We need our own tripod turnstile, the waist-high kind with three arms, for office lobbies, canteens and covered factory gates. Customers want people to walk through in either direction on a 125 kHz card, one at a time. If the power fails or the fire alarm trips, the lane has to open by itself, and staff must be able to reset it without tools. Expect 500 a year. I'd like the works cost around €1,100, so be careful where the money goes.

The lane is 600 mm wide from the cabinet's front face to the wall. Bar at least 480 mm of it, with the arm 750 to 950 mm off the floor, and leave at least 450 mm clear once it has opened. The cabinet can't take more than 350 mm of floor depth, and the whole thing, arms moving, must stay within 1,000 mm along the lane. Keep the top under 1,150 mm so reception can see over it, and the mass under 55 kg for two fitters. It should take 350 N at mid-arm, pushed along the lane or leaned on, and a normal passage shouldn't need more than 40 N there. Floors get washed and gates are draughty, so aim for IP54, and it has to look decent after years of bags and cleaning.

Sites give us 220 V AC and two 3/4 inch conduits, 120 mm apart; fitters use M12 floor anchors. We're an ordinary metalworking firm: machining, grinding, punching, laser, folding, presses and welding. We can buy in forgings, castings, mouldings, extrusions, heat treatment, plating, springs and circuit boards.

**Design reasoning**

**What the lane asks for**

The brief gives 350 N at mid-arm. I design for 400 N, in two cases: along the lane, which twists the rotor against its lock, and downward, which tries to fold the arm. Opening must need no power, so any energy for it has to be stored beforehand.

**1. A leaning shaft and a cabinet with an overhanging head**

The shaft leans 45° and each arm stands 45° off it, 120° from the next. The top arm is then level, with its axis 862 mm above the floor. The other two hang down at the sides.

A straight cabinet, 300 mm deep from floor to top, would be simpler to fold. It fails because an arm hangs vertically at mid-turn, and the back of its tube is then 205 mm in front of the cabinet's back. I therefore use a 135 mm column, which leaves 70 mm behind that arm, under a 300 mm head with a 45° front.

The tube and its cap are 535 mm long. The tip stands 537 mm into the lane, 63 mm short of the wall.

**2. The user turns it and a spring finishes**

A motor could index the rotor, but it adds a drive, a controller and a way to free it in a power cut. The cost aim rules it out. A sprung roller runs on a three-lobed cam instead. It centres the rotor at each rest and drives it on once past 60°.

With about 300 N on the roller, an estimate to be tested, a lift of 19.8 mm over 60° takes 300 × 0.0198 / 1.047 = 5.7 N m on average. Mid-arm is 245 mm from the shaft axis, so that is 23 N.

The same cam moves a second lever against an oil damper in the second half of the turn, so the arm doesn't slam into its rest.

**3. One pawl for each direction**

Two pawls face a lock wheel with three wide rest notches. A solenoid lifts one pawl, and the other ratchets. Narrower half-way notches stop the rotor being turned back after the midpoint.

- The lane load gives 400 × 0.245 = 98 N m.
- At 51 mm radius that is 1.9 kN on a pawl, so wheel, cam and pawls are case-hardened 16MnCr5.
- Polyurethane bushes in the pawls soften the stop.

**4. A short, stiff spindle**

Three 8 mm dowels at 22 mm radius carry the torque from hub to shaft: 98 / (3 × 0.022) = 1.5 kN each. The screws only clamp.

Two 6205 bearings stand 52 mm apart, the front one close behind the shaft's flange. Leaning on the arm loads it with 400 × 408 / 52 = 3.1 kN, and a push against a pawl puts about 3.5 kN on the rear one. Their static rating is 7.8 kN. Leaning also bends the 25 mm C45 shaft at the front bearing, with 400 × 0.371 = 148 N m; over 1,534 mm³ that is 97 MPa.

**5. An arm that drops when the current stops**

A solenoid that pulls the arm free would need a battery. I use a holding magnet that keeps two compressed springs back. When its current stops, a rod moves 4.5 mm and tips the latch under the top arm. With the magnet live, passing latch tails clear the rod by 0.5 mm.

The latch is a strut inside the hub. Leaning on the arm gives 400 × 300 / 27 = 4.4 kN on it. Spread over a land of 3 × 11.5 mm that is about 130 MPa, so roots and latches are hardened 42CrMo4.

To reset, staff push the hanging arm toward the cabinet, which presses the release back onto its magnet, and then lift it until it latches. The magnet never has to pull anything in, so a 5.5 W unit can do for the present springs: it is rated 550 N, and their 1.8 mm wire would set at about 400 N for the pair. Test it warm.

**6. Stainless where it shows, plated steel where it doesn't**

Painted mild steel would be cheaper for the cabinet, but bags and floor washing would soon mark it. Skins are 1.5 mm 304 and the head front is 2.5 mm. The mechanism plate and levers are zinc-plated S235, which saves money out of sight. The hub shows but is still bare aluminium, which bags scratch and cleaners stain; to stay decent it must be anodised, and washed only with neutral cleaners, as alkaline ones attack anodising too.

The 5 mm base runs back to the rear sheet and is welded to it, so the pull of the rear anchors goes into the cabinet. Four anchor holes, 380 by 55 mm apart, lie in the open bay behind the door. Two 28 mm holes sit over the conduits.

**Making 500 a year**

- **Cabinet, lid, door and tray:** laser and press brake, with no press tools to pay off. This asks for one bend radius per sheet, relieved corners and holes clear of the folds. The cabinet is TIG welded.
- **Arm roots, latches and stops:** investment cast, since 1,500 of each a year carry the wax tools. Fits are drilled or ground afterwards.
- **Hub and bearing housing:** turned 6061-T6; the hub is also milled and cross-drilled.
- **Shaft and posts:** turned C45.
- **Lock wheel and cam:** laser blanks, milled and hardened, with round notch roots.
- **Levers and mechanism plate:** laser cut, with bush and roller seats reamed.
- **Bought:** bearings, cam followers, solenoids, magnet, damper, sensors, locks, hinges, readers, controller, supply and breaker.

**Putting it together**

1. Press in the clinch parts, then weld base, posts, door frame, rail, panels, head and supports. Fit the electrical tray and the door.
2. Build the spindle: front bearing, spacer, housing, rear bearing. Screw it to the mechanism plate.
3. Pin cam to lock wheel on the bench. Slide both onto the keys and tighten the nut.
4. Add posts, release, pawls, solenoids, damper, levers and springs.
5. Lower the mechanism through the open head onto its supports and bolt it from above.
6. Build the hub with stops, roots and latches, screw it to the shaft and fit the tubes.
7. Fit the lid. Test earth, both directions, drop and reset.

**Check against the brief**

| Target | Verdict |
|---|---|
| 480 mm of lane barred | Met: 537 mm |
| Arm at 750 to 950 mm | Met: axis at 862 mm |
| 450 mm clear when open | Met: 507 mm, set by the two side arms' tips |
| Cabinet depth 350 mm | Met: about 317 mm over hinges and knobs |
| 1,000 mm along the lane | Met: 780 mm at rest, about 895 mm while turning |
| Height 1,150 mm | Met: 1,010 mm |
| Mass 55 kg | Met: 45 kg |
| 350 N at mid-arm | To be tested; rated 400 N. Load-test the first cabinet, watching the corners of the head and door frame |
| Push of 40 N | To be tested at its peak; about 23 N on average by estimate |
| Opens without power, resets without tools | Missed with over about 100 N on the arm (see weak spots); otherwise to be tested. The board has fire alarm terminals, but its circuit isn't in the model yet: the alarm must cut the magnet's current |
| Both directions, 125 kHz cards | Provided: two readers, two pawls. Reading range in the steel lid, and one person per card, are to be tested |
| 220 V AC, conduits, M12 anchors | Met: 230 V supply, whose usual 10 % tolerance takes in 220 V; 28 mm holes 120 mm apart; 14 mm anchor holes |
| IP54 | Missed: the hub's rim and slots are sheltered, not sealed. Unsealed, it suits only dry lobbies, and only once the release is changed. To reach IP54, the head needs a wall behind the hub, sealed round the shaft and the release rod; test the seals' drag on both |
| €1,100 | Not costed. No motor, no press tools, plated steel inside and catalogue parts serve it. Price parts, hours and wax tools before release |

**Weak spots**

- Heavier-duty turnstiles are sold for about 800 N at mid-arm. This one is rated for half, and the supports would have little margin left at 800 N.
- With more than about 100 N on mid-arm (an estimate, less if the latch runs dry), the arm falls only when the load eases. In a fire, a crowd could hold the lane shut. The release must also lift both pawls, so that a push turns the rotor instead of wedging the arm, and it needs springs and a magnet strong enough, by test, to free latch and pawls under 350 N, at the price of a harder push to reset.
- A dropped arm must be pushed home before it is lifted.
- The floor must hold an estimated 3 kN on a rear anchor.
- The hub screws can be reached through the hub's open bore. They still need tamper-proof heads, as a cover over the bore would block the falling arm.
- The lid must be pressed onto its seal to turn the key.

The model that follows has neither the stronger release nor the wall behind the hub. No turnstile should be delivered before its lane opens with 350 N on the arm, pushed or leaned on, and keeps its 450 mm clear while people brush past the side arms, which lifted pawls no longer hold. Dry lobbies needn't wait for the wall, but washed floors and gates must.

design.py (build123d, millimetres) builds the pieces and their assembly, and ends with product, the parts list, where each made piece names the folder of its shop programs. Part 1 of 2:

FILE: design.py
"""Waist-high tripod turnstile with a drop arm."""
from math import atan2, copysign, cos, degrees, radians, sin, sqrt, tan

from build123d import *


# Cabinet: the back is at y = 0, the lane toward -y
WIDTH, HEIGHT, COLUMN, HEAD = 520, 1008, 135, 300
SHEET, HEAD_SHEET = 1.5, 2.5
BEND = 2 * SHEET  # outer radius of a fold in this sheet
POST, LIP, CHEEK, RIM, FASCIA, SEAM = 42, 15, 20, 20, 20, 2
RIM_Z, RAIL_Z, PANEL_Z = 942, 34, 621
NECK_Z = RIM_Z - FASCIA - (HEAD - COLUMN)
BAY = WIDTH - 2 * POST
BASE, CONDUIT_X, CONDUIT_D = 5, 60, 28
ANCHORS = [(x, y) for x in (-190, 190) for y in (-17.5, 37.5)]  # in the open bay behind the door
DOOR_DEPTH, DOOR_PIN, DOOR_SEAL = 25, (140, 14), 8
FRAME, FRAME_Y, LINTEL = 3, 30, 50
DOOR_SEAL_OUTSIDE = (BAY, PANEL_Z - RAIL_Z)
DOOR_SEAL_INSIDE = (BAY - 2 * LIP, PANEL_Z - RAIL_Z - 2 * LIP)
COVER, COVER_Z = (48, 16, 4), 9
LID_Z, LID_END, LID_FLAT, LID_RETURN = RIM_Z + SEAM, 15, 250, 10
LID_RUN, LID_RISE = (WIDTH - LID_FLAT) / 2, HEIGHT - LID_Z - LID_END
SEAL, SEAL_OUTSIDE, SEAL_INSIDE = 3, (WIDTH - 2 * BEND, HEAD - 2 * BEND), (WIDTH - 2 * LIP, HEAD - 2 * LIP)
READER_WINDOW, LAMP_WINDOW, ACRYLIC = (128, 96), 98, 2
READER_SCREWS = [(0, -41), (0, 41)]
LAMP_SCREWS = [p.position for p in PolarLocations(42, 3, 270)]
LID_LOCK_Z, DOOR_LOCK_Z = 967, 530
LOCK_D, LOCK_FLATS = 19, 16  # standard double-D cam lock body
LOCK_REACH, CAM_WIDTH, CAM_SHEET, CAM_RAMP = FRAME_Y + FRAME, 18, 4, (3, 30)
KEEPER_X, KEEPER, LID_CAM, DOOR_CAM = 12, 30, 16, 46
HINGE_X, HINGE_Y, HINGE_Z = 85, 5.5, RIM_Z + SEAM / 2
RIVET_X, RIVET_Z, RIVET_HOLE = 18, 20, 5.2

# Rotor: r from the shaft, w along it and out of the sloping panel
LEAN, HUB_DOWN, OPENING = 45, 97, 150
DISC_D, DISC_W, RING_D, RING_W, BORE_D, BORE_W = 156, (2, 8), 116, 34, 50, 5
BOSS_D, BOSS_W, BACK_D, BACK_W, REGISTER = 146, -4, 120, -26, 6
HUB_SCREWS = [p.position for p in PolarLocations(14.5, 3, 30)]
HUB_DOWELS, DOWEL_DEPTH = [p.position for p in PolarLocations(22, 3, 55)], 10
ARM_D, ARM_WALL, ARM_LENGTH, ARM_START, ARM_BELOW = 35, 2, 535, 32.5, 4
ARM_HOLES, ARM_HOLE_TURN, COLLAR = ((8, 6.2), (30, 4.5)), 30, 3
SPIGOT, SPIGOT_D, ARM_THREAD = 55, ARM_D - 2 * ARM_WALL - 0.2, 14
TONGUE, FLANK_END, PLAY, SLOT_PLAY, CAST_PLAY = 18, 27, 0.3, 0.15, 0.5
PIVOT_R, PIVOT_W, PIVOT_SIDES, PIVOT_HOLE_END, PIVOT_BORE = 36, 18, (-1, -1, 1), 24, 10.1
PIN_TIGHT, BUFFER_THREAD = 0.03, 12
SLOT_R, SLOT_W, RELIEF_W = (15, 69.5), -5, -11
EYE, HORN_W, TOOTH, TOOTH_AT, TOOTH_LAND = 18, 26.5, (25.5, 28.5), -115, 12  # the angles run from r toward w
STRUT, LATCH_WIDTH, LATCH_PIN, FINGER_LIFT = 24, 12, 40, 1.3
LATCH_R, LATCH_W, _ = Vector(PIVOT_R, PIVOT_W) + Vector(sum(TOOTH) / 2, STRUT).rotate(Axis.Z, TOOTH_AT)
TAIL_R, TAIL_W, TAIL_X = (61, 74.3), (-16, -24), 20
KNOB, KNOB_D, KNOB_WIDTH = (70.5, 22), 19, 36
STOP_R, STOP_SCREWS, STOP_THREAD, SETTER_R = (60, 75), [(-13.5, 66), (13.5, 66)], 10, 65.5

# Mechanism: x, y on the back of its plate, z along the shaft, into the head
PLATE, PLATE_W, PLATE_X, PLATE_Y = 6, -92, 150, (-150, 82)
SUPPORT, SUPPORT_FLANGE, BOLT_X, BOLT_Y = 4, 40, 135, (-135, 55)
SHAFT_D, SHAFT_FLANGE, BEARING_D, BEARING = 25, 58, 52, 15  # bearing 6205
TIGHT, FLOAT, SHIELD = 0.01, 0.2, 0.5  # the rear bearing is pressed into the housing; the front one floats in it, close behind the shaft's flange
SHOULDER_D, SPACER, KEYWAY_Z = 31, (26, 30), 10
SHAFT_END_Z = PLATE_W - PLATE - BACK_W - REGISTER
SHAFT_DOWELS = [Vector(-p.X, p.Y) for p in HUB_DOWELS]
HOUSING_D, HOUSING_BORE, HOUSING_FLANGE, HOUSING_Z = 64, 46, 88, (-59, 8)
HOUSING_SCREWS = [p.position for p in PolarLocations(38, 4, 45)]
WHEEL_Z, WHEEL, WHEEL_R, NOTCH_R, REST_NOTCH, HALF_NOTCH = 10, 10, 55, 49, 40, 30
CAM_Z, CAM, HOLLOW_R, LOBE_R, HOLLOW = WHEEL_Z + WHEEL, 10, 30, 50, 10
CAM_PINS = [p.position for p in PolarLocations(31, 3)]
KEY, KEY_FLOOR, KEYWAY_TOP = (8, 7, 19.6), 8.5, 15.8  # two parallel keys DIN 6885 B, shortened to stay clear of the washer
SEAT_END_Z, THREAD_END_Z = CAM_Z + CAM - 1, 58
PAWL, PAWL_Z, PAWL_TAIL, TAIL_WIDTH, HORN = 8, WHEEL_Z + 1, 45, 12, (-20, 18)
FLANK, PAWL_OUT, PAWL_LENGTH, PAWL_GAP = 30 - REST_NOTCH / 2, 51, 50, 1
PAWL_BUSH, PAWL_BUSH_D = 12, 20
PAWL_POST = PAWL_Z + (PAWL - PAWL_BUSH) / 2
PAWL_AT = Vector(PAWL_OUT, PAWL_LENGTH).rotate(Axis.Z, FLANK)
PUSH_AT = PAWL_AT + (PAWL_TAIL, -TAIL_WIDTH / 2 - PAWL_GAP, PAWL_Z + PAWL / 2)
PAWL_SEAT = PAWL_AT + (*HORN, PUSH_AT.Z)
COIL_Y, COIL_SCREWS, COIL_STROKE = (-72, -10), (-60, -22), 7
ROLLER_D, LEVER, LEVER_Z, BUSH = 19, 6, CAM_Z + CAM + 4, 16
ROLLER_AT, LEVER_AT = Vector(0, -HOLLOW_R - ROLLER_D / 2), Vector(100, -49.5)
SPRING_ARM, SPRING_LENGTH, LEVER_WIDTH, SPRING_EYE, SPRING_GROOVE = 80, 180, 20, 8, (14, 4.15)
SPRING_AT = LEVER_AT - (SPRING_LENGTH + SPRING_EYE / 2, SPRING_ARM)
LEVER_MID = LEVER_Z + LEVER / 2
DAMPER_LINE = Rot(0, 0, 210)  # its x runs out through the tip of a lobe
BRAKE_ROLLER, BRAKE_PIVOT, BRAKE_HEAD = Vector(LOBE_R - 0.2 + ROLLER_D / 2, 0), Vector(49.5, 80), 15
BRACKET_AT, DAMPER_HOLE = DAMPER_LINE * Pos(92, 0), 20.25
BRACKET, BRACKET_LEG, BRACKET_WIDTH, BRACKET_SCREWS = 8, 60, 36, [(26, -9), (26, 9)]  # angle 60 x 60 x 8
JOURNAL_D, POST_D, POST_STUD, TALL_POST = 10, 20, 18, LEVER_MID - BUSH / 2
SENSORS, SENSOR_SCREWS = [Rot(0, 0, a) * Pos(61, 0) for a in (234, 306)], [(3, 0), (11, 0)]  # out of step on the teeth: they count both ways

# Release: z from the front of the plate toward the hub
RELEASE_R, RELEASE_GAP, RELEASE_STROKE = 70.5, 0.5, 4.5
MAGNET_D, MAGNET, ARMATURE, GUIDE, GUIDES = 40, 27, 5.8, 40, [(-31, 0), (31, 0)]
ARMATURE_Z = GUIDE - RELEASE_STROKE - ARMATURE
ROD = TAIL_W[1] - RELEASE_GAP - PLATE_W - ARMATURE_Z - ARMATURE

# Electrics: x, y on the tray behind the door
TRAY_Z, TRAY_SIZE, TRAY_DECK, TRAY_SHEET = 380, (340, 360), 22, 2
TRAY_STUDS = [(x, y) for x in (-187, 187) for y in (-150, 150)]
BOARD_AT, CONTROLLER_AT, SUPPLY_AT, BREAKER_AT = Vector(-80, 110), Vector(90, 110), Vector(-60, -40), Vector(110, -40)
BOARD_SIZE, BOARD, STANDOFF = (140, 80), 1.6, 10
BOARD_SCREWS = [(x, y) for x in (-65, 0, 65) for y in (-35, 35)]
CONTROLLER_SCREWS, SUPPLY_SCREWS, DIN_SCREWS = [(-58, 0), (58, 0)], [(-27.5, 0), (27.5, 0)], [(-30, 0), (30, 0)]
TERMINALS = {"coil 1": (-52, 32), "release": (-37, 32), "lamp": (-17, 32), "sensor": (20, 32), "coil 2": (46, 32),
             "supply": (-48, -32), "fire": (-20, -32), "controller": (45, -32)}
LAMP_PLUG, GLAND_OUT = (0, 37), 45
TRAY_NUTS = [CONTROLLER_AT + p for p in CONTROLLER_SCREWS] + [BREAKER_AT + p for p in DIN_SCREWS]
EARTH_AT, BOND_AT, LID_EARTH_AT, DOOR_EARTH_Z = (60, 140), (150, 110), (0, 975), 140
CLIP_X, CLIP_Z, PLATE_CLIP, CLIP_EYE = 185, 650, (60, -25), 14
LOOP_X, LOOP = 225, [(-170, 855), (-140, 820), (-110, 855), (-80, 885), (-50, 855)]  # y, z of the slack in the readers' leads

AXIS = Pos(0, -HEAD, RIM_Z - FASCIA) * Rot(90 + LEAN, 0, 0) * Pos(0, -HUB_DOWN)
MECH = AXIS * Pos(0, 0, PLATE_W - PLATE) * Rot(0, 180, 0)
ROOT = Pos(0, PIVOT_R, PIVOT_W) * Rot(LEAN, 0, 0) * Plane(origin=(0, 0, 0), x_dir=(0, 1, 0), z_dir=(-1, 0, 0)).location
TUBE = Pos(ARM_START, -ARM_BELOW) * Rot(-90 - ARM_HOLE_TURN, 0, 0) * Rot(0, 90, 0)
RELEASE = AXIS * Pos(0, RELEASE_R, PLATE_W)
SLOPES = [Pos(0, -HEAD / 2) * Rot(0, 0, turn) * Pos(LID_FLAT / 2 + LID_RUN / 2, 0, HEIGHT - LID_RISE / 2)
          * Rot(0, degrees(atan2(LID_RISE, LID_RUN)), 0) for turn in (0, 180)]
LAMP = Pos(0, -HEAD / 2, HEIGHT)
TRAY = Pos(0, -SHEET, TRAY_Z) * Rot(90, 0, 0)
FLIP, UP, DOWN = Rot(180, 0, 0), (Align.CENTER, Align.CENTER, Align.MIN), (Align.CENTER, Align.CENTER, Align.MAX)


def polar(r, angle):
    return r * cos(radians(angle)), r * sin(radians(angle))


def folded(*corners, t=SHEET):
    """Section of folded sheet; the metal lies left of the line through the corners."""
    p = [Vector(c) for c in corners]
    ways = [(b - a).normalized() for a, b in zip(p, p[1:])]
    left = [w.rotate(Axis.Z, 90) for w in ways[:1] + ways + ways[-1:]]
    inner = [c + (m + n) * t / (1 + m.dot(n)) for c, m, n in zip(p, left, left[1:])]
    with BuildSketch() as section:
        Polygon(*p, *inner[::-1], align=None)
        for a, b, *both in zip(ways, ways[1:], p[1:], inner[1:]):
            for corner, radius in zip(both, (2 * t, t) if a.cross(b).Z > 0 else (t, 2 * t)):
                fillet(section.vertices().sort_by_distance(corner)[0], radius)
    return section.sketch


def pan(corners, depths):
    """A face on z = 0 with a flange folded up from each edge; the corners are relieved and close above the folds."""
    p = [Vector(c) for c in corners]
    ways = [(b - a).normalized() for a, b in zip(p, p[1:] + p[:1])]
    mitres = [tan(radians(ways[i - 1].get_angle(ways[i])) / 2) for i in range(len(p))]
    with BuildPart() as part:
        with BuildSketch():
            Polygon(*corners, align=None)
            offset(amount=-BEND, kind=Kind.INTERSECTION)
        extrude(amount=SHEET)
        for i, depth in enumerate(depths):
            length, m, n = (p[i] - p[(i + 1) % len(p)]).length, mitres[i], mitres[(i + 1) % len(p)]
            edge = Plane(p[i], x_dir=ways[i].rotate(Axis.Z, 90), z_dir=ways[i])
            with BuildSketch(edge.offset(BEND * m + 1)):
                add(folded((0, depth), (0, 0), (2 * BEND, 0)))
            extrude(amount=length - BEND * (m + n) - 2)
            with BuildSketch(edge.offset(SHEET * m + 0.1)):
                with Locations((0, BEND)):
                    Rectangle(SHEET, depth - BEND, align=Align.MIN)
            extrude(amount=length - SHEET * (m + n) - 0.2)
    return part.part


def turned(*profile):
    """A solid of revolution about z through (diameter, z) points."""
    with BuildPart() as part:
        with BuildSketch(Plane.XZ):
            Polygon(*[(d / 2, z) for d, z in profile], align=None)
        revolve()
    return part.part


def ring(bore, d, length):
    return turned((bore, 0), (d, 0), (d, length), (bore, length))


def double_d(play=0):
    with BuildSketch() as shape:
        Circle(LOCK_D / 2 + play)
        Rectangle(LOCK_FLATS + 2 * play, 2 * LOCK_D, mode=Mode.INTERSECT)
    return shape.sketch


def keyed_bore():
    with BuildSketch() as bore:
        Circle(SHAFT_D / 2)
        Rectangle(2 * KEYWAY_TOP, KEY[0])
    return bore.sketch


# ---- Cabinet

def make_base():
    ear = (WIDTH - POST) / 2
    with BuildPart() as base:
        with BuildSketch():
            with Locations((0, LIP - COLUMN / 2)):  # from the rail's lip to the back, which takes the pull of the rear anchors
                Rectangle(BAY - 1, COLUMN - LIP - SHEET, align=(Align.CENTER, Align.MIN))
            Rectangle(2 * ear, COLUMN - 2 * (FRAME_Y + FRAME) - 0.4)
            with Locations((-ear, 0), (ear, 0)):  # ears that close the posts
                RectangleRounded(POST - 2 * SHEET - 0.4, COLUMN - 2 * SHEET - 0.4, SHEET)
            with Locations(ANCHORS):
                Circle(14 / 2, mode=Mode.SUBTRACT)  # M12 floor anchors
            with Locations((-CONDUIT_X, 0), (CONDUIT_X, 0)):
                Circle(CONDUIT_D / 2, mode=Mode.SUBTRACT)  # over 3/4 inch conduits
        extrude(amount=BASE)
    return base.part


def make_post():
    y, lip = COLUMN / 2, FRAME_Y + FRAME
    with BuildPart() as post:
        with BuildSketch():
            add(folded((-POST, lip - y), (-POST, -y), (0, -y), (0, y), (-POST, y), (-POST, y - lip)))
        extrude(amount=NECK_Z)
        with BuildSketch(Plane.YZ):
            with Locations((0, COVER_Z)):
                Circle(5.4 / 2)
            with Locations((-15, COVER_Z), (15, COVER_Z)):
                SlotOverall(12, 8)  # entries for cables laid on the floor
        extrude(amount=-SHEET, mode=Mode.SUBTRACT)
    return post.part


def make_cable_cover():
    with BuildPart() as cover:
        Box(*COVER, align=UP)
        chamfer(cover.edges().group_by(Axis.Z)[-1].sort_by(Axis.Y)[-1], 3)
        Hole(4.5 / 2)
    return cover.part


def hinge_rivets(side):
    return [(x + dx, HINGE_Z + side * RIVET_Z) for x in (-HINGE_X, HINGE_X) for dx in (-RIVET_X, RIVET_X)]


def make_back():
    with BuildPart() as back:
        with BuildSketch(Plane.YZ):
            add(folded((0, 0), (0, RIM_Z), (-RIM, RIM_Z)))
        extrude(amount=BAY / 2, both=True)
        Box(BAY + 2 * (BEND - sqrt(BEND**2 - SHEET**2)), SHEET, NECK_Z, align=(Align.CENTER, Align.MAX, Align.MIN))  # meets the posts' round corners
        with Locations((0, -BEND - 1, RIM_Z)):  # the rim runs on to the cheeks, under the seal
            Box(WIDTH - 2 * RIM - 0.4, RIM - BEND - 1, SHEET, align=(Align.CENTER, Align.MAX, Align.MAX))
        with BuildSketch(Plane.XZ):
            with Locations([(x, TRAY_Z + y) for x, y in TRAY_STUDS] + [EARTH_AT, BOND_AT]):
                Circle(5 / 2)
            with Locations(hinge_rivets(-1)):
                Circle(RIVET_HOLE / 2)
        extrude(amount=SHEET, mode=Mode.SUBTRACT)
    return back.part


def make_front_panel():
    with BuildPart() as panel:
        with BuildSketch(Plane.YZ):
            add(folded((0, NECK_Z - PANEL_Z), (0, 0), (FRAME_Y, 0)))
        extrude(amount=BAY / 2, both=True)
    return panel.part


def make_rail():
    x, y = DOOR_PIN
    with BuildPart() as rail:
        with BuildSketch(Plane.YZ):
            add(folded((FRAME_Y, RAIL_Z), (0, RAIL_Z), (0, 0), (LIP, 0)))
        extrude(amount=BAY / 2, both=True)
        with Locations((-x, y + 0.5, RAIL_Z), (x, y + 0.5, RAIL_Z)):  # the seal pushes the door's pins to the front of these holes
            Cylinder(6.2 / 2, SHEET, align=DOWN, mode=Mode.SUBTRACT)
    return rail.part


def make_door_frame():
    """Carries the door's seal, takes its cam, and shuts the rail's hollow off from the inside."""
    on_foot = (Align.CENTER, Align.MIN)
    with BuildPart() as frame:
        with BuildSketch():
            with Locations((0, BASE)):
                Rectangle(BAY, PANEL_Z + SHEET - BASE, align=on_foot)
            with Locations((0, RAIL_Z + LIP)):
                RectangleRounded(BAY - 2 * LIP, PANEL_Z - LINTEL - RAIL_Z - LIP, 3, align=on_foot, mode=Mode.SUBTRACT)
        extrude(amount=FRAME)
    return frame.part


def make_door():
    x, height = BAY / 2 - SEAM, PANEL_Z - RAIL_Z - SEAM
    with BuildPart() as door:
        add(pan([(-x, 0), (x, 0), (x, height), (-x, height)], [DOOR_DEPTH] * 4))
        with BuildSketch():
            with Locations((0, DOOR_LOCK_Z - RAIL_Z)):
                add(double_d(0.15))
        extrude(amount=SHEET, mode=Mode.SUBTRACT)
        with Locations(Pos(-x, DOOR_EARTH_Z - RAIL_Z, LIP) * Rot(0, 90, 0),
                       *[Pos(side * DOOR_PIN[0], 0, DOOR_PIN[1]) * Rot(-90, 0, 0) for side in (-1, 1)]):
            Cylinder(5 / 2, SHEET, align=UP, mode=Mode.SUBTRACT)
    return door.part


def make_door_rib():  # stiffens the door at its lock
    with BuildPart() as rib:
        with BuildSketch(Plane.YZ):
            add(folded((0, LIP), (0, 0), (RIM, 0)))
        extrude(amount=BAY / 2 - SEAM - BEND, both=True)
    return rib.part


def make_left_cheek():
    top = RIM_Z - NECK_Z
    return pan([(0, 0), (0, top), (-HEAD, top), (-HEAD, top - FASCIA), (-COLUMN, 0)], [POST, RIM, CHEEK, CHEEK, CHEEK])


def make_right_cheek():
    return mirror(make_left_cheek(), Plane.XY)


def make_head_front():
    keeper_y, keeper_z = RIM + BEND - HEAD, LID_LOCK_Z + CAM_WIDTH / 2 + 0.1 + HEAD_SHEET
    with BuildPart() as front:
        with BuildSketch(Plane.YZ):
            add(folded((RIM - HEAD, RIM_Z), (-HEAD, RIM_Z), (-HEAD, RIM_Z - FASCIA), (-COLUMN, NECK_Z), t=HEAD_SHEET))
        extrude(amount=WIDTH / 2 - CHEEK, both=True)
        with BuildSketch(Plane.YZ.offset(KEEPER_X)):  # the lid's cam swings up under this keeper, which is set by bending
            add(folded((keeper_y + LIP, keeper_z), (keeper_y, keeper_z), (keeper_y, RIM_Z), (RIM - HEAD, RIM_Z), t=HEAD_SHEET))
        extrude(amount=KEEPER)
        with Locations(AXIS):
            Cylinder(OPENING / 2, HEAD_SHEET, align=DOWN, mode=Mode.SUBTRACT)
    return front.part


def make_support():
    low, top = PLATE_Y
    fold = PLATE_W + 2 * SUPPORT
    wall = (AXIS.position.Y + SHEET) * sqrt(2)  # y + z of the back's inner face
    with BuildPart() as support:
        with BuildSketch(Plane.XZ.offset(-top)):
            add(folded((0, fold + 1), (0, PLATE_W), (SUPPORT_FLANGE, PLATE_W), t=SUPPORT))
        extrude(amount=top - low)
        with BuildSketch(Plane.YZ):
            Polygon((HUB_DOWN - 3, -HEAD_SHEET), (-134, -HEAD_SHEET), (wall - fold - 20, fold + 20), (wall - fold, fold), (top, fold), align=None)
            with Locations((-90, -38), (-20, -38)):
                Circle(15, mode=Mode.SUBTRACT)
        extrude(amount=SUPPORT, dir=(1, 0, 0))
        with Locations([(SUPPORT_FLANGE / 2 + SUPPORT, y, PLATE_W) for y in BOLT_Y]):
            Cylinder(8.75 / 2, SUPPORT, align=UP, mode=Mode.SUBTRACT)
    return support.part


def gasket(outside, inside, thickness):
    with BuildPart() as seal:
        with BuildSketch():
            RectangleRounded(*outside, 2)
            RectangleRounded(*inside, 2, mode=Mode.SUBTRACT)
        extrude(amount=thickness)
    return seal.part


def make_seal():
    return gasket(SEAL_OUTSIDE, SEAL_INSIDE, SEAL)


def make_door_seal():
    return gasket(DOOR_SEAL_OUTSIDE, DOOR_SEAL_INSIDE, DOOR_SEAL)

def make_lid():
    x, top, eave, y = WIDTH / 2, LID_FLAT / 2, LID_Z + LID_END, HEAD / 2
    with BuildPart() as lid:
        with BuildSketch(Plane.XZ):
            add(folded((x - LID_RETURN, LID_Z), (x, LID_Z), (x, eave), (top, HEIGHT),
                       (-top, HEIGHT), (-x, eave), (-x, LID_Z), (LID_RETURN - x, LID_Z)))
        extrude(amount=y - SHEET - 0.2, both=True)
        with Locations((0, y, HEIGHT), (0, -y, HEIGHT)):
            Box(LID_FLAT - 2, 2 * BEND + 2, 2 * BEND, mode=Mode.SUBTRACT)  # bend reliefs
        with BuildPart(mode=Mode.PRIVATE) as skirt:
            with BuildSketch(Plane.YZ):
                add(folded((y, eave), (y, HEIGHT), (y - 2 * BEND, HEIGHT)))
            extrude(amount=top - 2.5, both=True)
            with BuildSketch(Plane.YZ):
                add(folded((y - LID_RETURN, LID_Z), (y, LID_Z), (y, eave)))
            extrude(amount=x - LID_RETURN - 0.5, both=True)
            with BuildSketch(Plane.XZ.offset(-y)):
                Polygon((-x, eave), (-x, LID_Z + BEND), (x, LID_Z + BEND), (x, eave), (top, HEIGHT), (-top, HEIGHT), align=None)
                with Locations((0, HEIGHT)):
                    Rectangle(WIDTH, 2 * BEND, mode=Mode.SUBTRACT)
            extrude(amount=SHEET, dir=(0, -1, 0))
        with PolarLocations(0, 2):
            add(skirt.part)
        with BuildSketch(Plane.XZ.offset(y)):
            with Locations((0, LID_LOCK_Z)):
                add(double_d(0.15))
        extrude(amount=-SHEET, mode=Mode.SUBTRACT)
        with BuildSketch(Plane.XZ.offset(-y)):
            with Locations(hinge_rivets(1)):
                Circle(RIVET_HOLE / 2)
            with Locations(LID_EARTH_AT):
                Circle(5 / 2)
        extrude(amount=SHEET, mode=Mode.SUBTRACT)
        with BuildSketch(*[Pos(0, y) * slope for slope in SLOPES]):
            RectangleRounded(100, 66, 5)
            with Locations(READER_SCREWS):
                Circle(4.2 / 2)
        extrude(amount=-SHEET, mode=Mode.SUBTRACT)
        with BuildSketch(Plane.XY.offset(HEIGHT)):
            Circle(70 / 2)
            with Locations(LAMP_SCREWS):
                Circle(4.2 / 2)
        extrude(amount=-SHEET, mode=Mode.SUBTRACT)
    return lid.part


def make_reader_window():
    with BuildPart() as window:
        with BuildSketch():
            RectangleRounded(*READER_WINDOW, 1)
        extrude(amount=ACRYLIC)
    return window.part


def disc(d, thickness):
    with BuildPart() as part:
        Cylinder(d / 2, thickness, align=UP)
    return part.part


def make_lamp_window():
    return disc(LAMP_WINDOW, ACRYLIC)

def lock_cam(length):
    with BuildPart() as cam:
        with BuildSketch():
            with Locations((length / 2, 0)):
                SlotCenterToCenter(length, CAM_WIDTH)
            Rectangle(7.2, 7.2, mode=Mode.SUBTRACT)
        extrude(amount=CAM_SHEET)
    return cam.part


def make_lid_cam():
    return lock_cam(LID_CAM)


def make_door_cam():
    rise, angle = CAM_RAMP  # on the leading edge: it draws the door onto its seal
    with BuildPart() as cam:
        add(lock_cam(DOOR_CAM))
        split(bisect_by=Plane(Pos(0, -CAM_WIDTH / 2, CAM_SHEET - rise) * Rot(angle, 0, 0)), keep=Keep.BOTTOM)
    return cam.part


def make_tray():
    x, y, foot = TRAY_SIZE[0] / 2, TRAY_SIZE[1] / 2, 200
    under = TRAY_DECK - TRAY_SHEET
    with BuildPart() as tray:
        with BuildSketch(Plane.XZ):
            add(folded((-foot, 0), (-x, 0), (-x, under), (x, under), (x, 0), (foot, 0), t=TRAY_SHEET))
        extrude(amount=y, both=True)
        with BuildSketch(Plane.YZ.offset(BREAKER_AT.X)):  # shelf for the mains gland
            add(folded((-y - 6, GLAND_OUT + 20), (-y - 6, under), (-y, under), t=TRAY_SHEET))
        extrude(amount=25, both=True)
        with Locations(Pos(BREAKER_AT.X, -y - 6, GLAND_OUT) * Rot(-90, 0, 0)):
            Cylinder(16.4 / 2, TRAY_SHEET, align=UP, mode=Mode.SUBTRACT)
        for d, holes in ((6, TRAY_STUDS), (4.2, [BOARD_AT + p for p in BOARD_SCREWS]),
                         (3.4, [SUPPLY_AT + p for p in SUPPLY_SCREWS]), (5.4, TRAY_NUTS)):
            with Locations(holes):
                Hole(d / 2)
    return tray.part


# ---- Rotor

HUB_PROFILE = [(0, BORE_W), (BORE_D, BORE_W), (BORE_D, RING_W - 1), (BORE_D + 2, RING_W), (RING_D - 2, RING_W), (RING_D, RING_W - 1),
               (RING_D, DISC_W[1]), (DISC_D - 2, DISC_W[1]), (DISC_D, DISC_W[1] - 1), (DISC_D, DISC_W[0]), (BOSS_D, DISC_W[0]), (BOSS_D, BOSS_W),
               (BACK_D, BOSS_W), (BACK_D, BACK_W), (SHAFT_FLANGE, BACK_W), (SHAFT_FLANGE, BACK_W + REGISTER), (0, BACK_W + REGISTER)]
STOP_HOLES = [Vector(p).rotate(Axis.Z, turn) for turn in (0, 120, 240) for p in STOP_SCREWS]


def hub_slot():
    with BuildSketch() as slot:
        with Locations((0, sum(SLOT_R) / 2)):
            RectangleRounded(TONGUE + SLOT_PLAY, SLOT_R[1] - SLOT_R[0], 5.5)
    return slot.sketch


def hub_window():
    with BuildSketch() as window:
        with Locations((0, sum(SLOT_R) / 2)):
            SlotOverall(SLOT_R[1] - SLOT_R[0], LATCH_WIDTH + CAST_PLAY, rotation=90)
    return window.sketch


def hub_reliefs():  # square faces for the latch pin's drill
    with BuildSketch() as reliefs:
        with Locations([(side * (LATCH_PIN / 2 + 18), LATCH_R + 5) for side in (-1, 1)]):
            RectangleRounded(36, 36, 8.5)
    return reliefs.sketch


def make_hub():
    with BuildPart() as hub:
        add(turned(*HUB_PROFILE))
        for cut, start, end in ((hub_slot(), SLOT_W, RING_W), (hub_window(), BACK_W, SLOT_W), (hub_reliefs(), BACK_W, RELIEF_W)):
            with BuildSketch(Plane.XY.offset(start)):
                with PolarLocations(0, 3):
                    add(cut)
            extrude(amount=end - start, mode=Mode.SUBTRACT)
        with Locations(HUB_SCREWS):
            Hole(9 / 2)
        with Locations(STOP_HOLES):
            Hole(5.5 / 2)
        with Locations([p + (0, 0, BACK_W + REGISTER) for p in HUB_DOWELS]):  # the dowels drive the shaft
            Cylinder((8 - PIN_TIGHT) / 2, DOWEL_DEPTH + 1, align=UP, mode=Mode.SUBTRACT)
        with Locations((0, 0, BORE_W)):  # M4 for the buffer
            Cylinder(4 / 2, BUFFER_THREAD, align=DOWN, mode=Mode.SUBTRACT)
            Cylinder(3.3 / 2, BUFFER_THREAD + 3, align=DOWN, mode=Mode.SUBTRACT)
        for k, side in enumerate(PIVOT_SIDES):  # pins
            with Locations(Rot(0, 0, 120 * k)):
                with Locations(Pos(-side * PIVOT_HOLE_END, PIVOT_R, PIVOT_W) * Rot(0, 90 * side, 0)):
                    Cylinder((10 - PIN_TIGHT) / 2, RING_D, align=UP, mode=Mode.SUBTRACT)
                with Locations(Pos(0, LATCH_R, LATCH_W) * Rot(0, 90, 0)):
                    Cylinder((8 - PIN_TIGHT) / 2, LATCH_PIN, mode=Mode.SUBTRACT)
    return hub.part


def make_arm_root(stock=0):
    """x runs along the arm, y is up. The tooth bears on the latch, the horn on the stop; with stock, the casting."""
    (seat, tip), face, top = TOOTH, LEAN - TOOTH_AT, ARM_D / 2 - ARM_BELOW
    horn = [Vector(r, PIVOT_W - HORN_W).rotate(Axis.Z, LEAN) for r in (ARM_START, EYE / 2)]
    with BuildPart() as root:
        with BuildSketch() as tongue:
            Circle(EYE)
            Polygon((0, -EYE), (ARM_START, 1 - EYE), (ARM_START, top), *horn, align=None)
            fillet(tongue.vertices().sort_by_distance((EYE, 5, 0))[0], 3)
        extrude(amount=TONGUE / 2, both=True)
        with BuildSketch():
            with BuildLine():
                corner = Vector(polar(tip, face)) + polar(stock, face - 90)
                Polyline(polar(tip, face + TOOTH_LAND), polar(EYE - 1, face + 25), polar(EYE - 1, face - 20), polar(seat, face - 5),
                         Vector(polar(seat, face)) + polar(stock, face - 90), corner)
                RadiusArc(corner, polar(tip, face + TOOTH_LAND), -tip)
            make_face()
        extrude(amount=(LATCH_WIDTH - CAST_PLAY) / 2, both=True)
        with Locations(TUBE):
            with Locations((0, 0, stock)):
                Cylinder(ARM_D / 2, COLLAR + stock, align=DOWN)
            Cylinder(SPIGOT_D / 2 + stock, SPIGOT, align=UP)
        fillet([e for e in root.edges().filter_by(Axis.Y) if abs(e.center().X - ARM_START + COLLAR) < 0.01], 2)
        if stock:
            extrude(split(tongue.sketch, Plane.YZ.offset(FLANK_END), Keep.BOTTOM, mode=Mode.PRIVATE), TONGUE / 2 + stock, both=True)
        else:
            Hole(PIVOT_BORE / 2)
            lock, jack = (TUBE * Pos(0, 0, z) * Rot(0, 90, 0) for z, _ in ARM_HOLES)
            with Locations(lock * Pos(0, 0, SPIGOT_D / 2), jack * FLIP * Pos(0, 0, SPIGOT_D / 2)):  # M6
                Cylinder(6 / 2, ARM_THREAD, align=DOWN, mode=Mode.SUBTRACT)
                Cylinder(5 / 2, ARM_THREAD + 3, align=DOWN, mode=Mode.SUBTRACT)
            with Locations(jack):
                Hole(5 / 2)
    return root.part


def make_arm():
    """One set screw stands in the first hole; a key through the second jacks the other against the far wall, which takes up the play."""
    with BuildPart() as arm:
        add(ring(ARM_D - 2 * ARM_WALL, ARM_D, ARM_LENGTH - SHEET))
        for z, d in ARM_HOLES:
            with Locations(Pos(0, 0, z) * Rot(0, 90, 0)):
                Cylinder(d / 2, ARM_D, align=UP, mode=Mode.SUBTRACT)
    return arm.part


def make_arm_cap():
    return disc(ARM_D, SHEET)


def make_arm_stop(holes=True):
    """The knob over each arm is fixed: it covers the latch, and its set screw keeps the arm from lifting."""
    (inner, outer), foot, shelf = STOP_R, DISC_W[1], HORN_W - 1
    with BuildPart() as stop:
        with BuildSketch(Plane.YZ):
            with Locations((inner, foot)):
                Rectangle(outer - inner, shelf - foot, align=Align.MIN)  # foot
            with Locations(KNOB):
                Circle(KNOB_D / 2)
                with Locations(polar(KNOB_D / 2 + 3, 50)):
                    Circle(5, mode=Mode.SUBTRACT)  # groove
        extrude(amount=KNOB_WIDTH / 2, both=True)
        with Locations(Pos(0, KNOB[0] + KNOB_D / 2, KNOB[1]) * Rot(0, 0, 45)):
            Box(3, 3, KNOB_D, mode=Mode.SUBTRACT)  # notch on the crown
        for width, height, w in ((TONGUE + 1.5, KNOB_D, shelf), (LATCH_WIDTH + 1.5, 7, foot)):  # room for the horn and the latch
            with Locations((0, KNOB[0], w)):
                Box(width, KNOB_D + 2, height, align=(Align.CENTER, Align.MAX, Align.MIN), mode=Mode.SUBTRACT)
        if holes:
            with Locations((0, SETTER_R)):
                Hole(6 / 2)
            with Locations([(x, y, foot) for x, y in STOP_SCREWS]):
                Cylinder(5 / 2, STOP_THREAD, align=UP, mode=Mode.SUBTRACT)
                Cylinder(4.2 / 2, STOP_THREAD + 2, align=UP, mode=Mode.SUBTRACT)
    return stop.part


def make_latch(stock=0):
    """A strut from its pin to the root's tooth, and a tail that the release rod pushes; with stock, the casting.

    When the fallen arm is pushed home, the tooth climbs the finger, and the tail presses the release back onto its magnet."""
    def round_pivot(r, angle, along=0):
        return Vector(PIVOT_R, PIVOT_W) + Vector(r, along).rotate(Axis.Z, angle)

    (seat, tip), (top, face), back, nose = TOOTH, TAIL_W, TAIL_R[0] + 7, 0.05 - stock
    finger = [round_pivot(tip + r, angle) for r, angle in ((3.5, -58), (5, -33), (-FINGER_LIFT, -20.5), (-FINGER_LIFT, -16))]
    with BuildPart() as latch:
        with BuildSketch(Plane.YZ) as side:
            Polygon(round_pivot(seat + 0.05, TOOTH_AT, nose), round_pivot(seat + 5, TOOTH_AT, nose), (LATCH_R - 4, face), (back + 3, face), (back + 3, top),
                    (back, top), (back, 0), (back - 1, 9), *finger[::-1], round_pivot(seat + 0.05, TOOTH_AT, STRUT - 4), align=None)
            with Locations((LATCH_R, LATCH_W)):
                Circle(7)
            fillet([v for v in side.vertices() if PIVOT_R < v.X < back + 1], 0.8)
        extrude(amount=LATCH_WIDTH / 2, both=True)
        with BuildPart():  # its ramps ride onto a rod that is already out
            with BuildSketch(Plane.XZ.offset(-TAIL_R[0])):
                Polygon((-TAIL_X, top), (-TAIL_X, top - 2), (-LATCH_WIDTH / 2, face), (LATCH_WIDTH / 2, face), (TAIL_X, top - 2), (TAIL_X, top), align=None)
            extrude(amount=-TAIL_R[0])
            Cylinder(TAIL_R[1], -2 * BACK_W, mode=Mode.INTERSECT)
        if not stock:
            with Locations(Pos(0, LATCH_R, LATCH_W) * Rot(0, 90, 0)):
                Hole(8.1 / 2)
    return latch.part


# ---- Mechanism

POSTS = [PAWL_AT, Vector(-PAWL_AT.X, PAWL_AT.Y), LEVER_AT, (DAMPER_LINE * Pos(BRAKE_PIVOT)).position, SPRING_AT]
PLATE_BOLTS = [(x, y) for x in (-BOLT_X, BOLT_X) for y in BOLT_Y]
COIL_HOLES = [(x, PUSH_AT.Y + y) for x in (PUSH_AT.X, -PUSH_AT.X) for y in COIL_SCREWS]
BRACKET_HOLES = [(BRACKET_AT * Pos(*p)).position for p in BRACKET_SCREWS]
SENSOR_HOLES = [(sensor * Pos(*p)).position for sensor in SENSORS for p in SENSOR_SCREWS]
MAGNET_HOLE, GUIDE_HOLES = Vector(0, RELEASE_R), [Vector(x, RELEASE_R) for x, _ in GUIDES]


def make_plate():
    with BuildPart() as plate:
        with BuildSketch():
            with Locations((0, sum(PLATE_Y) / 2)):
                RectangleRounded(2 * PLATE_X, PLATE_Y[1] - PLATE_Y[0], 8)
        extrude(amount=-PLATE)
        for d, holes in ((HOUSING_D + PLAY, [(0, 0)]), (10.2, POSTS), (7, PLATE_BOLTS), (5.5, HOUSING_SCREWS + [MAGNET_HOLE]),
                         (4.5, COIL_HOLES), (3, SENSOR_HOLES), (6, BRACKET_HOLES + GUIDE_HOLES)):
            with Locations(holes):
                Hole(d / 2)
    return plate.part


def bearing_seat(d, face, depth):
    return [(BEARING_D + 1, face), (d, face + copysign(0.5, depth)), (d, face + depth), (HOUSING_BORE, face + depth)]


FRONT_SEAT = bearing_seat(BEARING_D + TIGHT, HOUSING_Z[0], BEARING + FLOAT)
REAR_SEAT = bearing_seat(BEARING_D - TIGHT, HOUSING_Z[1], -BEARING)


def make_housing():
    front, back = HOUSING_Z
    with BuildPart() as housing:
        add(turned(*FRONT_SEAT[::-1], (HOUSING_D - 2, front), (HOUSING_D, front + 1), (HOUSING_D, 0), (HOUSING_FLANGE, 0), (HOUSING_FLANGE, back), *REAR_SEAT))
        with Locations(HOUSING_SCREWS):
            Hole(5 / 2)
    return housing.part


SHAFT_SEATS = [(SHAFT_D + 0.01, HOUSING_Z[0]), (SHAFT_D + 0.01, HOUSING_Z[0] + BEARING), (SHAFT_D - 0.1, HOUSING_Z[0] + BEARING + 1),
               (SHAFT_D - 0.1, HOUSING_Z[1] - BEARING - 1), (SHAFT_D + 0.01, HOUSING_Z[1] - BEARING), (SHAFT_D + 0.01, HOUSING_Z[1]),
               (SHAFT_D - 0.05, HOUSING_Z[1] + 1), (SHAFT_D - 0.05, SEAT_END_Z - 0.5)]
SHAFT_HEAD = [(SHAFT_FLANGE - 1, SHAFT_END_Z), (SHAFT_FLANGE - 0.05, SHAFT_END_Z + 0.5), (SHAFT_FLANGE - 0.05, HOUSING_Z[0] - SHIELD),
              (SHOULDER_D, HOUSING_Z[0] - SHIELD), (SHOULDER_D, HOUSING_Z[0])]
SHAFT_THREAD = [(SHAFT_D - 1, SEAT_END_Z), (13.2, SEAT_END_Z), (13.2, SEAT_END_Z + 3), (16, SEAT_END_Z + 3), (16, THREAD_END_Z - 1.5), (13, THREAD_END_Z)]
HUB_THREAD = 12


def make_shaft():
    with BuildPart() as shaft:
        add(turned((0, SHAFT_END_Z), *SHAFT_HEAD, *SHAFT_SEATS, *SHAFT_THREAD, (0, THREAD_END_Z)))
        with BuildSketch(*[Plane(Rot(0, 0, turn) * Plane.XZ.offset(-KEY_FLOOR).location) for turn in (0, 180)]):
            SlotCenterPoint((0, SEAT_END_Z), (0, KEYWAY_Z), KEY[0])
        extrude(amount=-KEY[1], mode=Mode.SUBTRACT)
        with Locations([(p.X, p.Y, SHAFT_END_Z) for p in HUB_SCREWS]):
            Cylinder(8 / 2, HUB_THREAD, align=UP, mode=Mode.SUBTRACT)
            Cylinder(6.8 / 2, HUB_THREAD + 2, align=UP, mode=Mode.SUBTRACT)
        with Locations(SHAFT_DOWELS):
            Hole(8.03 / 2)
    return shaft.part


def make_bearing_spacer():
    return ring(*SPACER, HOUSING_Z[1] - HOUSING_Z[0] - 2 * BEARING)


def make_wheel_spacer():
    return ring(SHAFT_D + PLAY, SHOULDER_D, WHEEL_Z - HOUSING_Z[1])


def make_lock_wheel():
    """The wide notches take both pawls at each rest. The narrow ones only ratchet: a dropped pawl stops the way on at 55 degrees,
    and the way back from 65, so the spring can always bring the rotor to a rest."""
    with BuildPart() as wheel:
        with BuildSketch() as plan:
            Circle(WHEEL_R)
            for notch, start in ((HALF_NOTCH, 0), (REST_NOTCH, 60)):
                with PolarLocations(0, 3, start):
                    Polygon((0, 0), polar(2 * WHEEL_R, -notch / 2), polar(2 * WHEEL_R, notch / 2), align=None, mode=Mode.SUBTRACT)
            Circle(NOTCH_R)
            fillet([v for v in plan.vertices() if Vector(v).length < NOTCH_R + 1], 2.6)
            add(keyed_bore(), mode=Mode.SUBTRACT)
        extrude(amount=WHEEL)
        with Locations(CAM_PINS):
            Hole(6 / 2)
    return wheel.part


def make_cam():
    """Three hollows centre the rotor; the flanks give a nearly even torque up to the lobes."""
    edge = Vector(HOLLOW_R + HOLLOW, 0) + polar(HOLLOW, 155)
    with BuildLine() as lobe:
        CenterArc((HOLLOW_R + HOLLOW, 0), HOLLOW, 155, 50)
        TangentArc(edge, polar(LOBE_R, 60), tangent=polar(1, 65))
        TangentArc((edge.X, -edge.Y), polar(LOBE_R, -60), tangent=polar(1, -65))
    with BuildPart() as cam:
        with BuildSketch() as plan:
            make_face([e.rotate(Axis.Z, turn) for turn in (60, 180, 300) for e in lobe.edges()])
            fillet([v for v in plan.vertices() if Vector(v).length > LOBE_R - 1], 4)
            add(keyed_bore(), mode=Mode.SUBTRACT)
        extrude(amount=CAM)
        with Locations(CAM_PINS):
            Hole(6 / 2)
    return cam.part


def make_pawl(stock=0):
    """A strut along the wheel's tangent, a tail for the plunger, and a horn with a peg for the spring between both pawls."""
    inner, tip = NOTCH_R + 0.05 - PAWL_OUT, PAWL_GAP - PAWL_LENGTH - stock
    (x, y), boss = HORN, PAWL_BUSH_D / 2 + 5
    with BuildPart() as pawl:
        with BuildSketch() as plan:
            Circle(boss)
            with Locations(Rot(0, 0, FLANK)):
                Polygon((inner, 0), (inner, tip + 2.4), (inner + 2.4, tip), (7, tip), (11, 0), align=None)
            SlotCenterPoint((PAWL_TAIL / 2, 0), (PAWL_TAIL + 4, 0), TAIL_WIDTH)
            Polygon((5, 0), (x + 8, y + 8), (x, y + 8), (x, y - 8), (-4, 3), align=None)
            with Locations(HORN):
                SlotOverall(10, 6)
            fillet([v for v in plan.vertices() if abs(Vector(v).length - boss) < 0.01 and v.Y], 2)
            fillet([v for v in plan.vertices() if (Vector(v) - HORN).length < 3.1], 0.8)
        extrude(amount=PAWL)
        Hole(PAWL_BUSH_D / 2)
    return pawl.part


STUD = [(0, -POST_STUD), (7.6, -POST_STUD), (10, 1.2 - POST_STUD), (10, 0), (POST_D, 0)]  # M10, through the plate


def pivot_profile(height, journal):
    """A shoulder, a journal and a groove for an E-clip DIN 6799 8."""
    d, groove = JOURNAL_D - 0.08, height + journal + 0.2
    return STUD + [(POST_D, height), (d, height), (d, groove), (8, groove), (8, groove + 1.1), (d, groove + 1.1),
                   (d, groove + 2.5), (d - 1, groove + 3), (0, groove + 3)]

def anchor_profile():
    """A neck with a groove for the spring's hook."""
    (root, width), d = SPRING_GROOVE, POST_D - 1
    low, high = LEVER_MID - width / 2, LEVER_MID + width / 2
    return STUD + [(POST_D, low - 3), (d, low - 3), (d, low), (root, low), (root, high), (d, high), (d, high + 2.5), (d - 1, high + 3), (0, high + 3)]


def make_spring_post():
    return turned(*anchor_profile())


def make_pawl_post():
    return turned(*pivot_profile(PAWL_POST, PAWL_BUSH))


def make_tall_post():
    return turned(*pivot_profile(TALL_POST, BUSH))


def make_lever():
    roller = ROLLER_AT - LEVER_AT
    with BuildPart() as lever:
        with BuildSketch() as plan:
            SlotCenterPoint(roller / 2, roller, 22)
            SlotCenterPoint((0, -SPRING_ARM / 2), (0, -SPRING_ARM), LEVER_WIDTH)
            Circle(17)
            fillet([v for v in plan.vertices() if abs(Vector(v).length - 17) < 0.01 and v.Y], 3)
        extrude(amount=LEVER)
        for d, at in ((14, (0, 0)), (8, roller), (SPRING_EYE, (0, -SPRING_ARM))):
            with Locations(at):
                Hole(d / 2)
    return lever.part


def make_damper_lever():
    """Its roller rests on a lobe: the cam drives it against the damper whenever the rotor nears a rest. It bows out round the other lever."""
    roller = BRAKE_ROLLER - BRAKE_PIVOT
    with BuildPart() as lever:
        with BuildSketch():
            SlotArc(Edge.make_three_point_arc((0, 0), roller / 2 + (9, 0), roller), LEVER_WIDTH)
            with Locations((0, 0), roller):
                Circle(BRAKE_HEAD)
        extrude(amount=LEVER)
        for d, at in ((14, (0, 0)), (8, roller)):
            with Locations(at):
                Hole(d / 2)
    return lever.part


def make_release_plate():
    """The magnet's armature: it floats on two guides, and their springs throw it at the top latch."""
    with BuildPart() as plate:
        with BuildSketch():
            SlotOverall(2 * GUIDES[1][0] + 24, MAGNET_D)
        extrude(amount=ARMATURE)
        Hole(8 / 2)
        with Locations(GUIDES):
            Hole(8.3 / 2)
    return plate.part


ROD_PROFILE = [(0, -5.5), (7.4, -5.5), (8.04, -4.7), (8.04, 0), (12, 0), (12, ROD - 3), (3, ROD), (0, ROD)]


def make_release_rod():
    return turned(*ROD_PROFILE)


def make_damper_bracket():
    with BuildPart() as bracket:
        with BuildSketch(Plane.XZ):
            Rectangle(BRACKET_LEG, BRACKET, align=Align.MIN)
            Rectangle(BRACKET, BRACKET_LEG, align=Align.MIN)
        extrude(amount=BRACKET_WIDTH / 2, both=True)
        with Locations(BRACKET_SCREWS):
            Hole(6.6 / 2)
        with Locations(Pos(0, 0, LEVER_MID) * Rot(0, 90, 0)):
            Hole(DAMPER_HOLE / 2)
    return bracket.part


def make_main_spring():
    return ring(22, 30, SPRING_LENGTH)


def make_pawl_spring():
    return ring(11, 13, 2 * PAWL_SEAT.X)


def make_latch_spring():
    return ring(9.5, 11.5, BOSS_W - TAIL_W[0])

def make_release_spring():
    return ring(10.4, 14, ARMATURE_Z)


def circuit_board(outline, screws):
    with BuildPart() as board:
        extrude(outline, amount=BOARD)
        with Locations(screws):
            Hole(3.2 / 2)
    return board.part


def make_control_board():
    return circuit_board(Rectangle(*BOARD_SIZE), BOARD_SCREWS)


def make_lamp_board():
    return circuit_board(Circle(LAMP_WINDOW / 2), LAMP_SCREWS)


# ---- Bought parts

def make_screw(d, length, button=False):
    head = {3: 5.5, 4: 7, 5: 8.5, 6: 10, 8: 13}[d]
    top = [(1.9 * d, 0), (1.9 * d, 0.1 * d), (1.5 * d, 0.4 * d), (0.8 * d, 0.55 * d)] if button else [(head, 0), (head, d)]
    with BuildPart() as screw:
        add(turned((0, -length), (d, -length), (d, 0), *top, (0, top[-1][1])))
        with BuildSketch(Plane.XY.offset(top[-1][1])):
            RegularPolygon(0.35 * d, 6)
        extrude(amount=-0.4 * d, mode=Mode.SUBTRACT)
    return screw.part


def make_set_screw(d, length):
    with BuildPart() as screw:
        add(turned((0, -length), (d - 1.2, -length), (d, 0.6 - length), (d, 0), (0, 0)))
        with BuildSketch():
            RegularPolygon(d / 4, 6, major_radius=False)
        extrude(amount=-0.6 * d, mode=Mode.SUBTRACT)
    return screw.part


def make_shoulder_screw(length):  # ISO 7379, shoulder 8, thread M6
    with BuildPart() as screw:
        add(turned((0, -9.5), (6, -9.5), (6, 0), (8, 0), (8, length), (13, length), (13, length + 5.5), (0, length + 5.5)))
        with BuildSketch(Plane.XY.offset(length + 5.5)):
            RegularPolygon(4 / 2, 6, major_radius=False)
        extrude(amount=-3.3, mode=Mode.SUBTRACT)
    return screw.part


def make_rivet(d, grip):
    return turned((0, -grip - 0.6 * d), (d, -grip - 0.45 * d), (1.75 * d, -grip), (d, -grip), (d, 0), (1.75 * d, 0), (d, 0.45 * d), (0, 0.6 * d))


def make_nut(d, flats, height):
    with BuildPart() as nut:
        with BuildSketch():
            RegularPolygon(flats / 2, 6, major_radius=False)
            Circle(d / 2, mode=Mode.SUBTRACT)
        extrude(amount=height)
    return nut.part


def make_clinch_nut(d, shank, body, height):
    return turned((d, -0.9), (shank, -0.9), (shank, 0), (body, 0), (body, height), (d, height))


def make_block(size, screws=(), d=0, depth=0):
    """The outside of a bought unit, standing on z = 0, with its fixing holes."""
    with BuildPart() as block:
        Box(*size, align=UP)
        if screws:
            with Locations(list(screws)):
                Cylinder(d / 2, depth or size[2], align=UP, mode=Mode.SUBTRACT)
    return block.part


def make_lock_body(shield=False):
    with BuildPart() as body:
        extrude(double_d(), amount=1.6 - LOCK_REACH)
        if shield:
            with BuildSketch():
                with BuildLine():
                    ThreePointArc((-11, 13), (0, 15), (11, 13))
                    ThreePointArc((11, 13), (10, -7), (0, -17))
                    ThreePointArc((0, -17), (-10, -7), (-11, 13))
                make_face()
            extrude(amount=5, dir=(0, 0, 1))
        else:
            add(turned((0, 0), (23, 0), (23, 2), (18, 5), (0, 5)))
        Hole(12.1 / 2)
    return body.part


def make_lock_plug():
    with BuildPart() as plug:
        add(turned((0, -LOCK_REACH), (12, -LOCK_REACH), (12, 5), (0, 5)))
        with Locations((0, 0, -LOCK_REACH)):
            Box(7, 7, CAM_SHEET - 0.2, align=DOWN)
        with Locations((0, 0, -LOCK_REACH - CAM_SHEET)):
            Cylinder(5 / 2, 10, align=UP, mode=Mode.SUBTRACT)
        with Locations((0, 0, 5)):
            Box(1.6, 7, 12, align=DOWN, mode=Mode.SUBTRACT)  # keyway
    return plug.part


def make_hinge_leaf(side):
    with BuildPart() as leaf:
        with Locations((0, 1.5 - HINGE_Y, side * 18)):
            Box(60, 3, 24)
        with Locations([(x, 0, 0) for x in ((-20, 20) if side < 0 else (0,))]):
            Cylinder(5, 19.8, rotation=(0, 90, 0))
            with Locations((0, 1.5 - HINGE_Y, side * 4)):
                Box(19.8, 3, 6)
        if side < 0:
            Cylinder(5 / 2, 40, rotation=(0, 90, 0))
        else:
            Cylinder(5.1 / 2, 40, rotation=(0, 90, 0), mode=Mode.SUBTRACT)
        with Locations([Pos(x, 0, side * RIVET_Z) * Rot(90, 0, 0) for x in (-RIVET_X, RIVET_X)]):
            Hole(RIVET_HOLE / 2)
    return leaf.part


def make_solenoid():
    with BuildPart() as frame:
        with Locations((0, sum(COIL_Y) / 2)):
            Box(36, COIL_Y[1] - COIL_Y[0], 2 * PUSH_AT.Z)
        with Locations([(0, y, -PUSH_AT.Z) for y in COIL_SCREWS]):
            Cylinder(4 / 2, 7, align=UP, mode=Mode.SUBTRACT)
        with Locations(Rot(90, 0, 0)):
            Cylinder(12.1 / 2, -COIL_Y[0] - 5, align=UP, mode=Mode.SUBTRACT)
    return frame.part


def make_plunger():
    return turned((0, 0), (4, 0), (12, -3), (12, -55), (0, -55))


def make_magnet():
    return turned((5, 0), (MAGNET_D, 0), (MAGNET_D, MAGNET), (0, MAGNET), (0, 10), (5, 10))


def make_reader():
    with BuildPart() as reader:
        add(make_block((96, 92, 2), READER_SCREWS, 3.4))
        Box(96, 62, 9, align=UP)
    return reader.part


def make_controller():
    with BuildPart() as controller:
        add(make_block((128, 90, 3), CONTROLLER_SCREWS, 4.5))
        Box(104, 90, 28, align=UP)
    return controller.part


def make_grommet(bore):
    return turned((bore, 0), (CONDUIT_D + 0.5, 0), (CONDUIT_D + 0.5, BASE), (34, BASE), (34, BASE + 2), (14, BASE + 10), (bore, BASE + 10))


def make_cable_clip():
    with BuildPart() as clip:
        Box(25, 25, 2, align=UP)
        with Locations(Pos(0, 4, CLIP_EYE) * Rot(90, 0, 0)):
            add(ring(22, 25, 8))
    return clip.part


def make_din_rail():  # top-hat rail EN 60715, 35 x 7.5
    with BuildPart() as rail:
        with BuildSketch(Plane.YZ):
            add(folded((-17.5, 6.5), (-13.5, 6.5), (-13.5, 0), (13.5, 0), (13.5, 6.5), (17.5, 6.5), t=1))
        extrude(amount=40, both=True)
        with Locations(DIN_SCREWS):
            Hole(4.5 / 2)
    return rail.part


def make_breaker():
    with BuildPart() as breaker:
        with Locations((0, 0, 4)):
            Box(36, 81, 48, align=UP)
            Box(36, 45, 68, align=UP)
            Box(30, 8, 76, align=UP)
        Box(36, 32, 7.5, align=UP, mode=Mode.SUBTRACT)
        with Locations((0, 0, 7)):
            Box(36, 35, 1, mode=Mode.SUBTRACT)
    return breaker.part


if __name__ == "__main__":
    stations = [AXIS * Rot(0, 0, 120 * k) for k in range(3)]
    tubes = [s * ROOT * TUBE for s in stations]
    sides = [Pos(0, -COLUMN / 2) * Rot(0, 0, turn) * Pos(WIDTH / 2, 0) for turn in (0, 180)]
    covers = [s * Pos(0, 0, COVER_Z) * Plane.YZ.location for s in sides]
    locks = [Pos(0, -HEAD, LID_LOCK_Z) * Rot(90, 0, 0), Pos(0, -COLUMN, DOOR_LOCK_Z) * Rot(90, 0, 0)]
    hinge_holes = [Pos(x, 0, z) * Rot(90, 0, 0) for side in (-1, 1) for x, z in hinge_rivets(side)]
    earths = [Pos(EARTH_AT[0], 0, EARTH_AT[1]) * Rot(90, 0, 0), Pos(LID_EARTH_AT[0], 0, LID_EARTH_AT[1]) * Rot(90, 0, 0),
              Pos(BAY / 2 - SEAM, LIP - COLUMN, DOOR_EARTH_Z) * Rot(0, -90, 0), Pos(BOND_AT[0], 0, BOND_AT[1]) * Rot(90, 0, 0)]
    pushes = [MECH * Pos(x, PUSH_AT.Y, PUSH_AT.Z) for x in (PUSH_AT.X, -PUSH_AT.X)]
    rollers = [MECH * p * Pos(0, 0, LEVER_Z) for p in (Pos(ROLLER_AT), DAMPER_LINE * Pos(BRAKE_ROLLER))]
    damper_at = MECH * BRACKET_AT * Pos(0, 0, LEVER_MID) * Rot(0, -90, 0)
    damper_tip = BRACKET_AT.position.length - BRAKE_ROLLER.X - BRAKE_HEAD
    lock_holes, jack_holes = ([t * Pos(0, 0, z) * Rot(0, 90, 0) for t in tubes] for z, _ in ARM_HOLES)
    latch_seats = [s * Pos(*STOP_SCREWS[0], TAIL_W[0]) for s in stations]
    deck, front, keyed = TRAY * Pos(0, 0, TRAY_DECK), MECH * Pos(0, 0, -PLATE), MECH * Rot(0, 0, 90)
    board_at = deck * Pos(BOARD_AT) * Pos(0, 0, STANDOFF - TRAY_SHEET)
    gland_at = TRAY * Pos(BREAKER_AT.X, -TRAY_SIZE[1] / 2 - 6, GLAND_OUT) * Rot(90, 0, 0)
    lid_fixings = [s * Pos(p) * FLIP for s in SLOPES for p in READER_SCREWS] + [LAMP * Pos(p) * FLIP for p in LAMP_SCREWS]
    bearings = [MECH * Pos(0, 0, z) for z in (HOUSING_Z[0], HOUSING_Z[1] - BEARING)]
    door_pivot = Pos(0, BEND - COLUMN, RAIL_Z + BEND)
    clips = [Pos(x, -SHEET, CLIP_Z) * Rot(90, 0, 0) for x in (-CLIP_X, CLIP_X)] + [front * Pos(*PLATE_CLIP) * FLIP]
    clip_z = [PAWL_POST + PAWL_BUSH] * 2 + [TALL_POST + BUSH] * 2

    def copies(piece, places):
        return [place * piece for place in places]

    def on(frame, points, z=0, turn=Location()):
        return [frame * Pos(Vector(p) + (0, 0, z)) * turn for p in points]

    assembly = Compound(children=[
        Pos(0, -COLUMN / 2) * make_base(),  # Base-1
        Pos(CONDUIT_X, -COLUMN / 2) * make_grommet(7),  # Grommet-1
        Pos(-CONDUIT_X, -COLUMN / 2) * make_grommet(0),  # Blanking plug-1
        *copies(make_post(), sides),  # Post
        *copies(make_cable_cover(), covers),  # Cable cover
        *copies(make_clinch_nut(4, 5.4, 7.9, 2), [c * Pos(0, 0, -SHEET) * FLIP for c in covers]),  # Cover nut
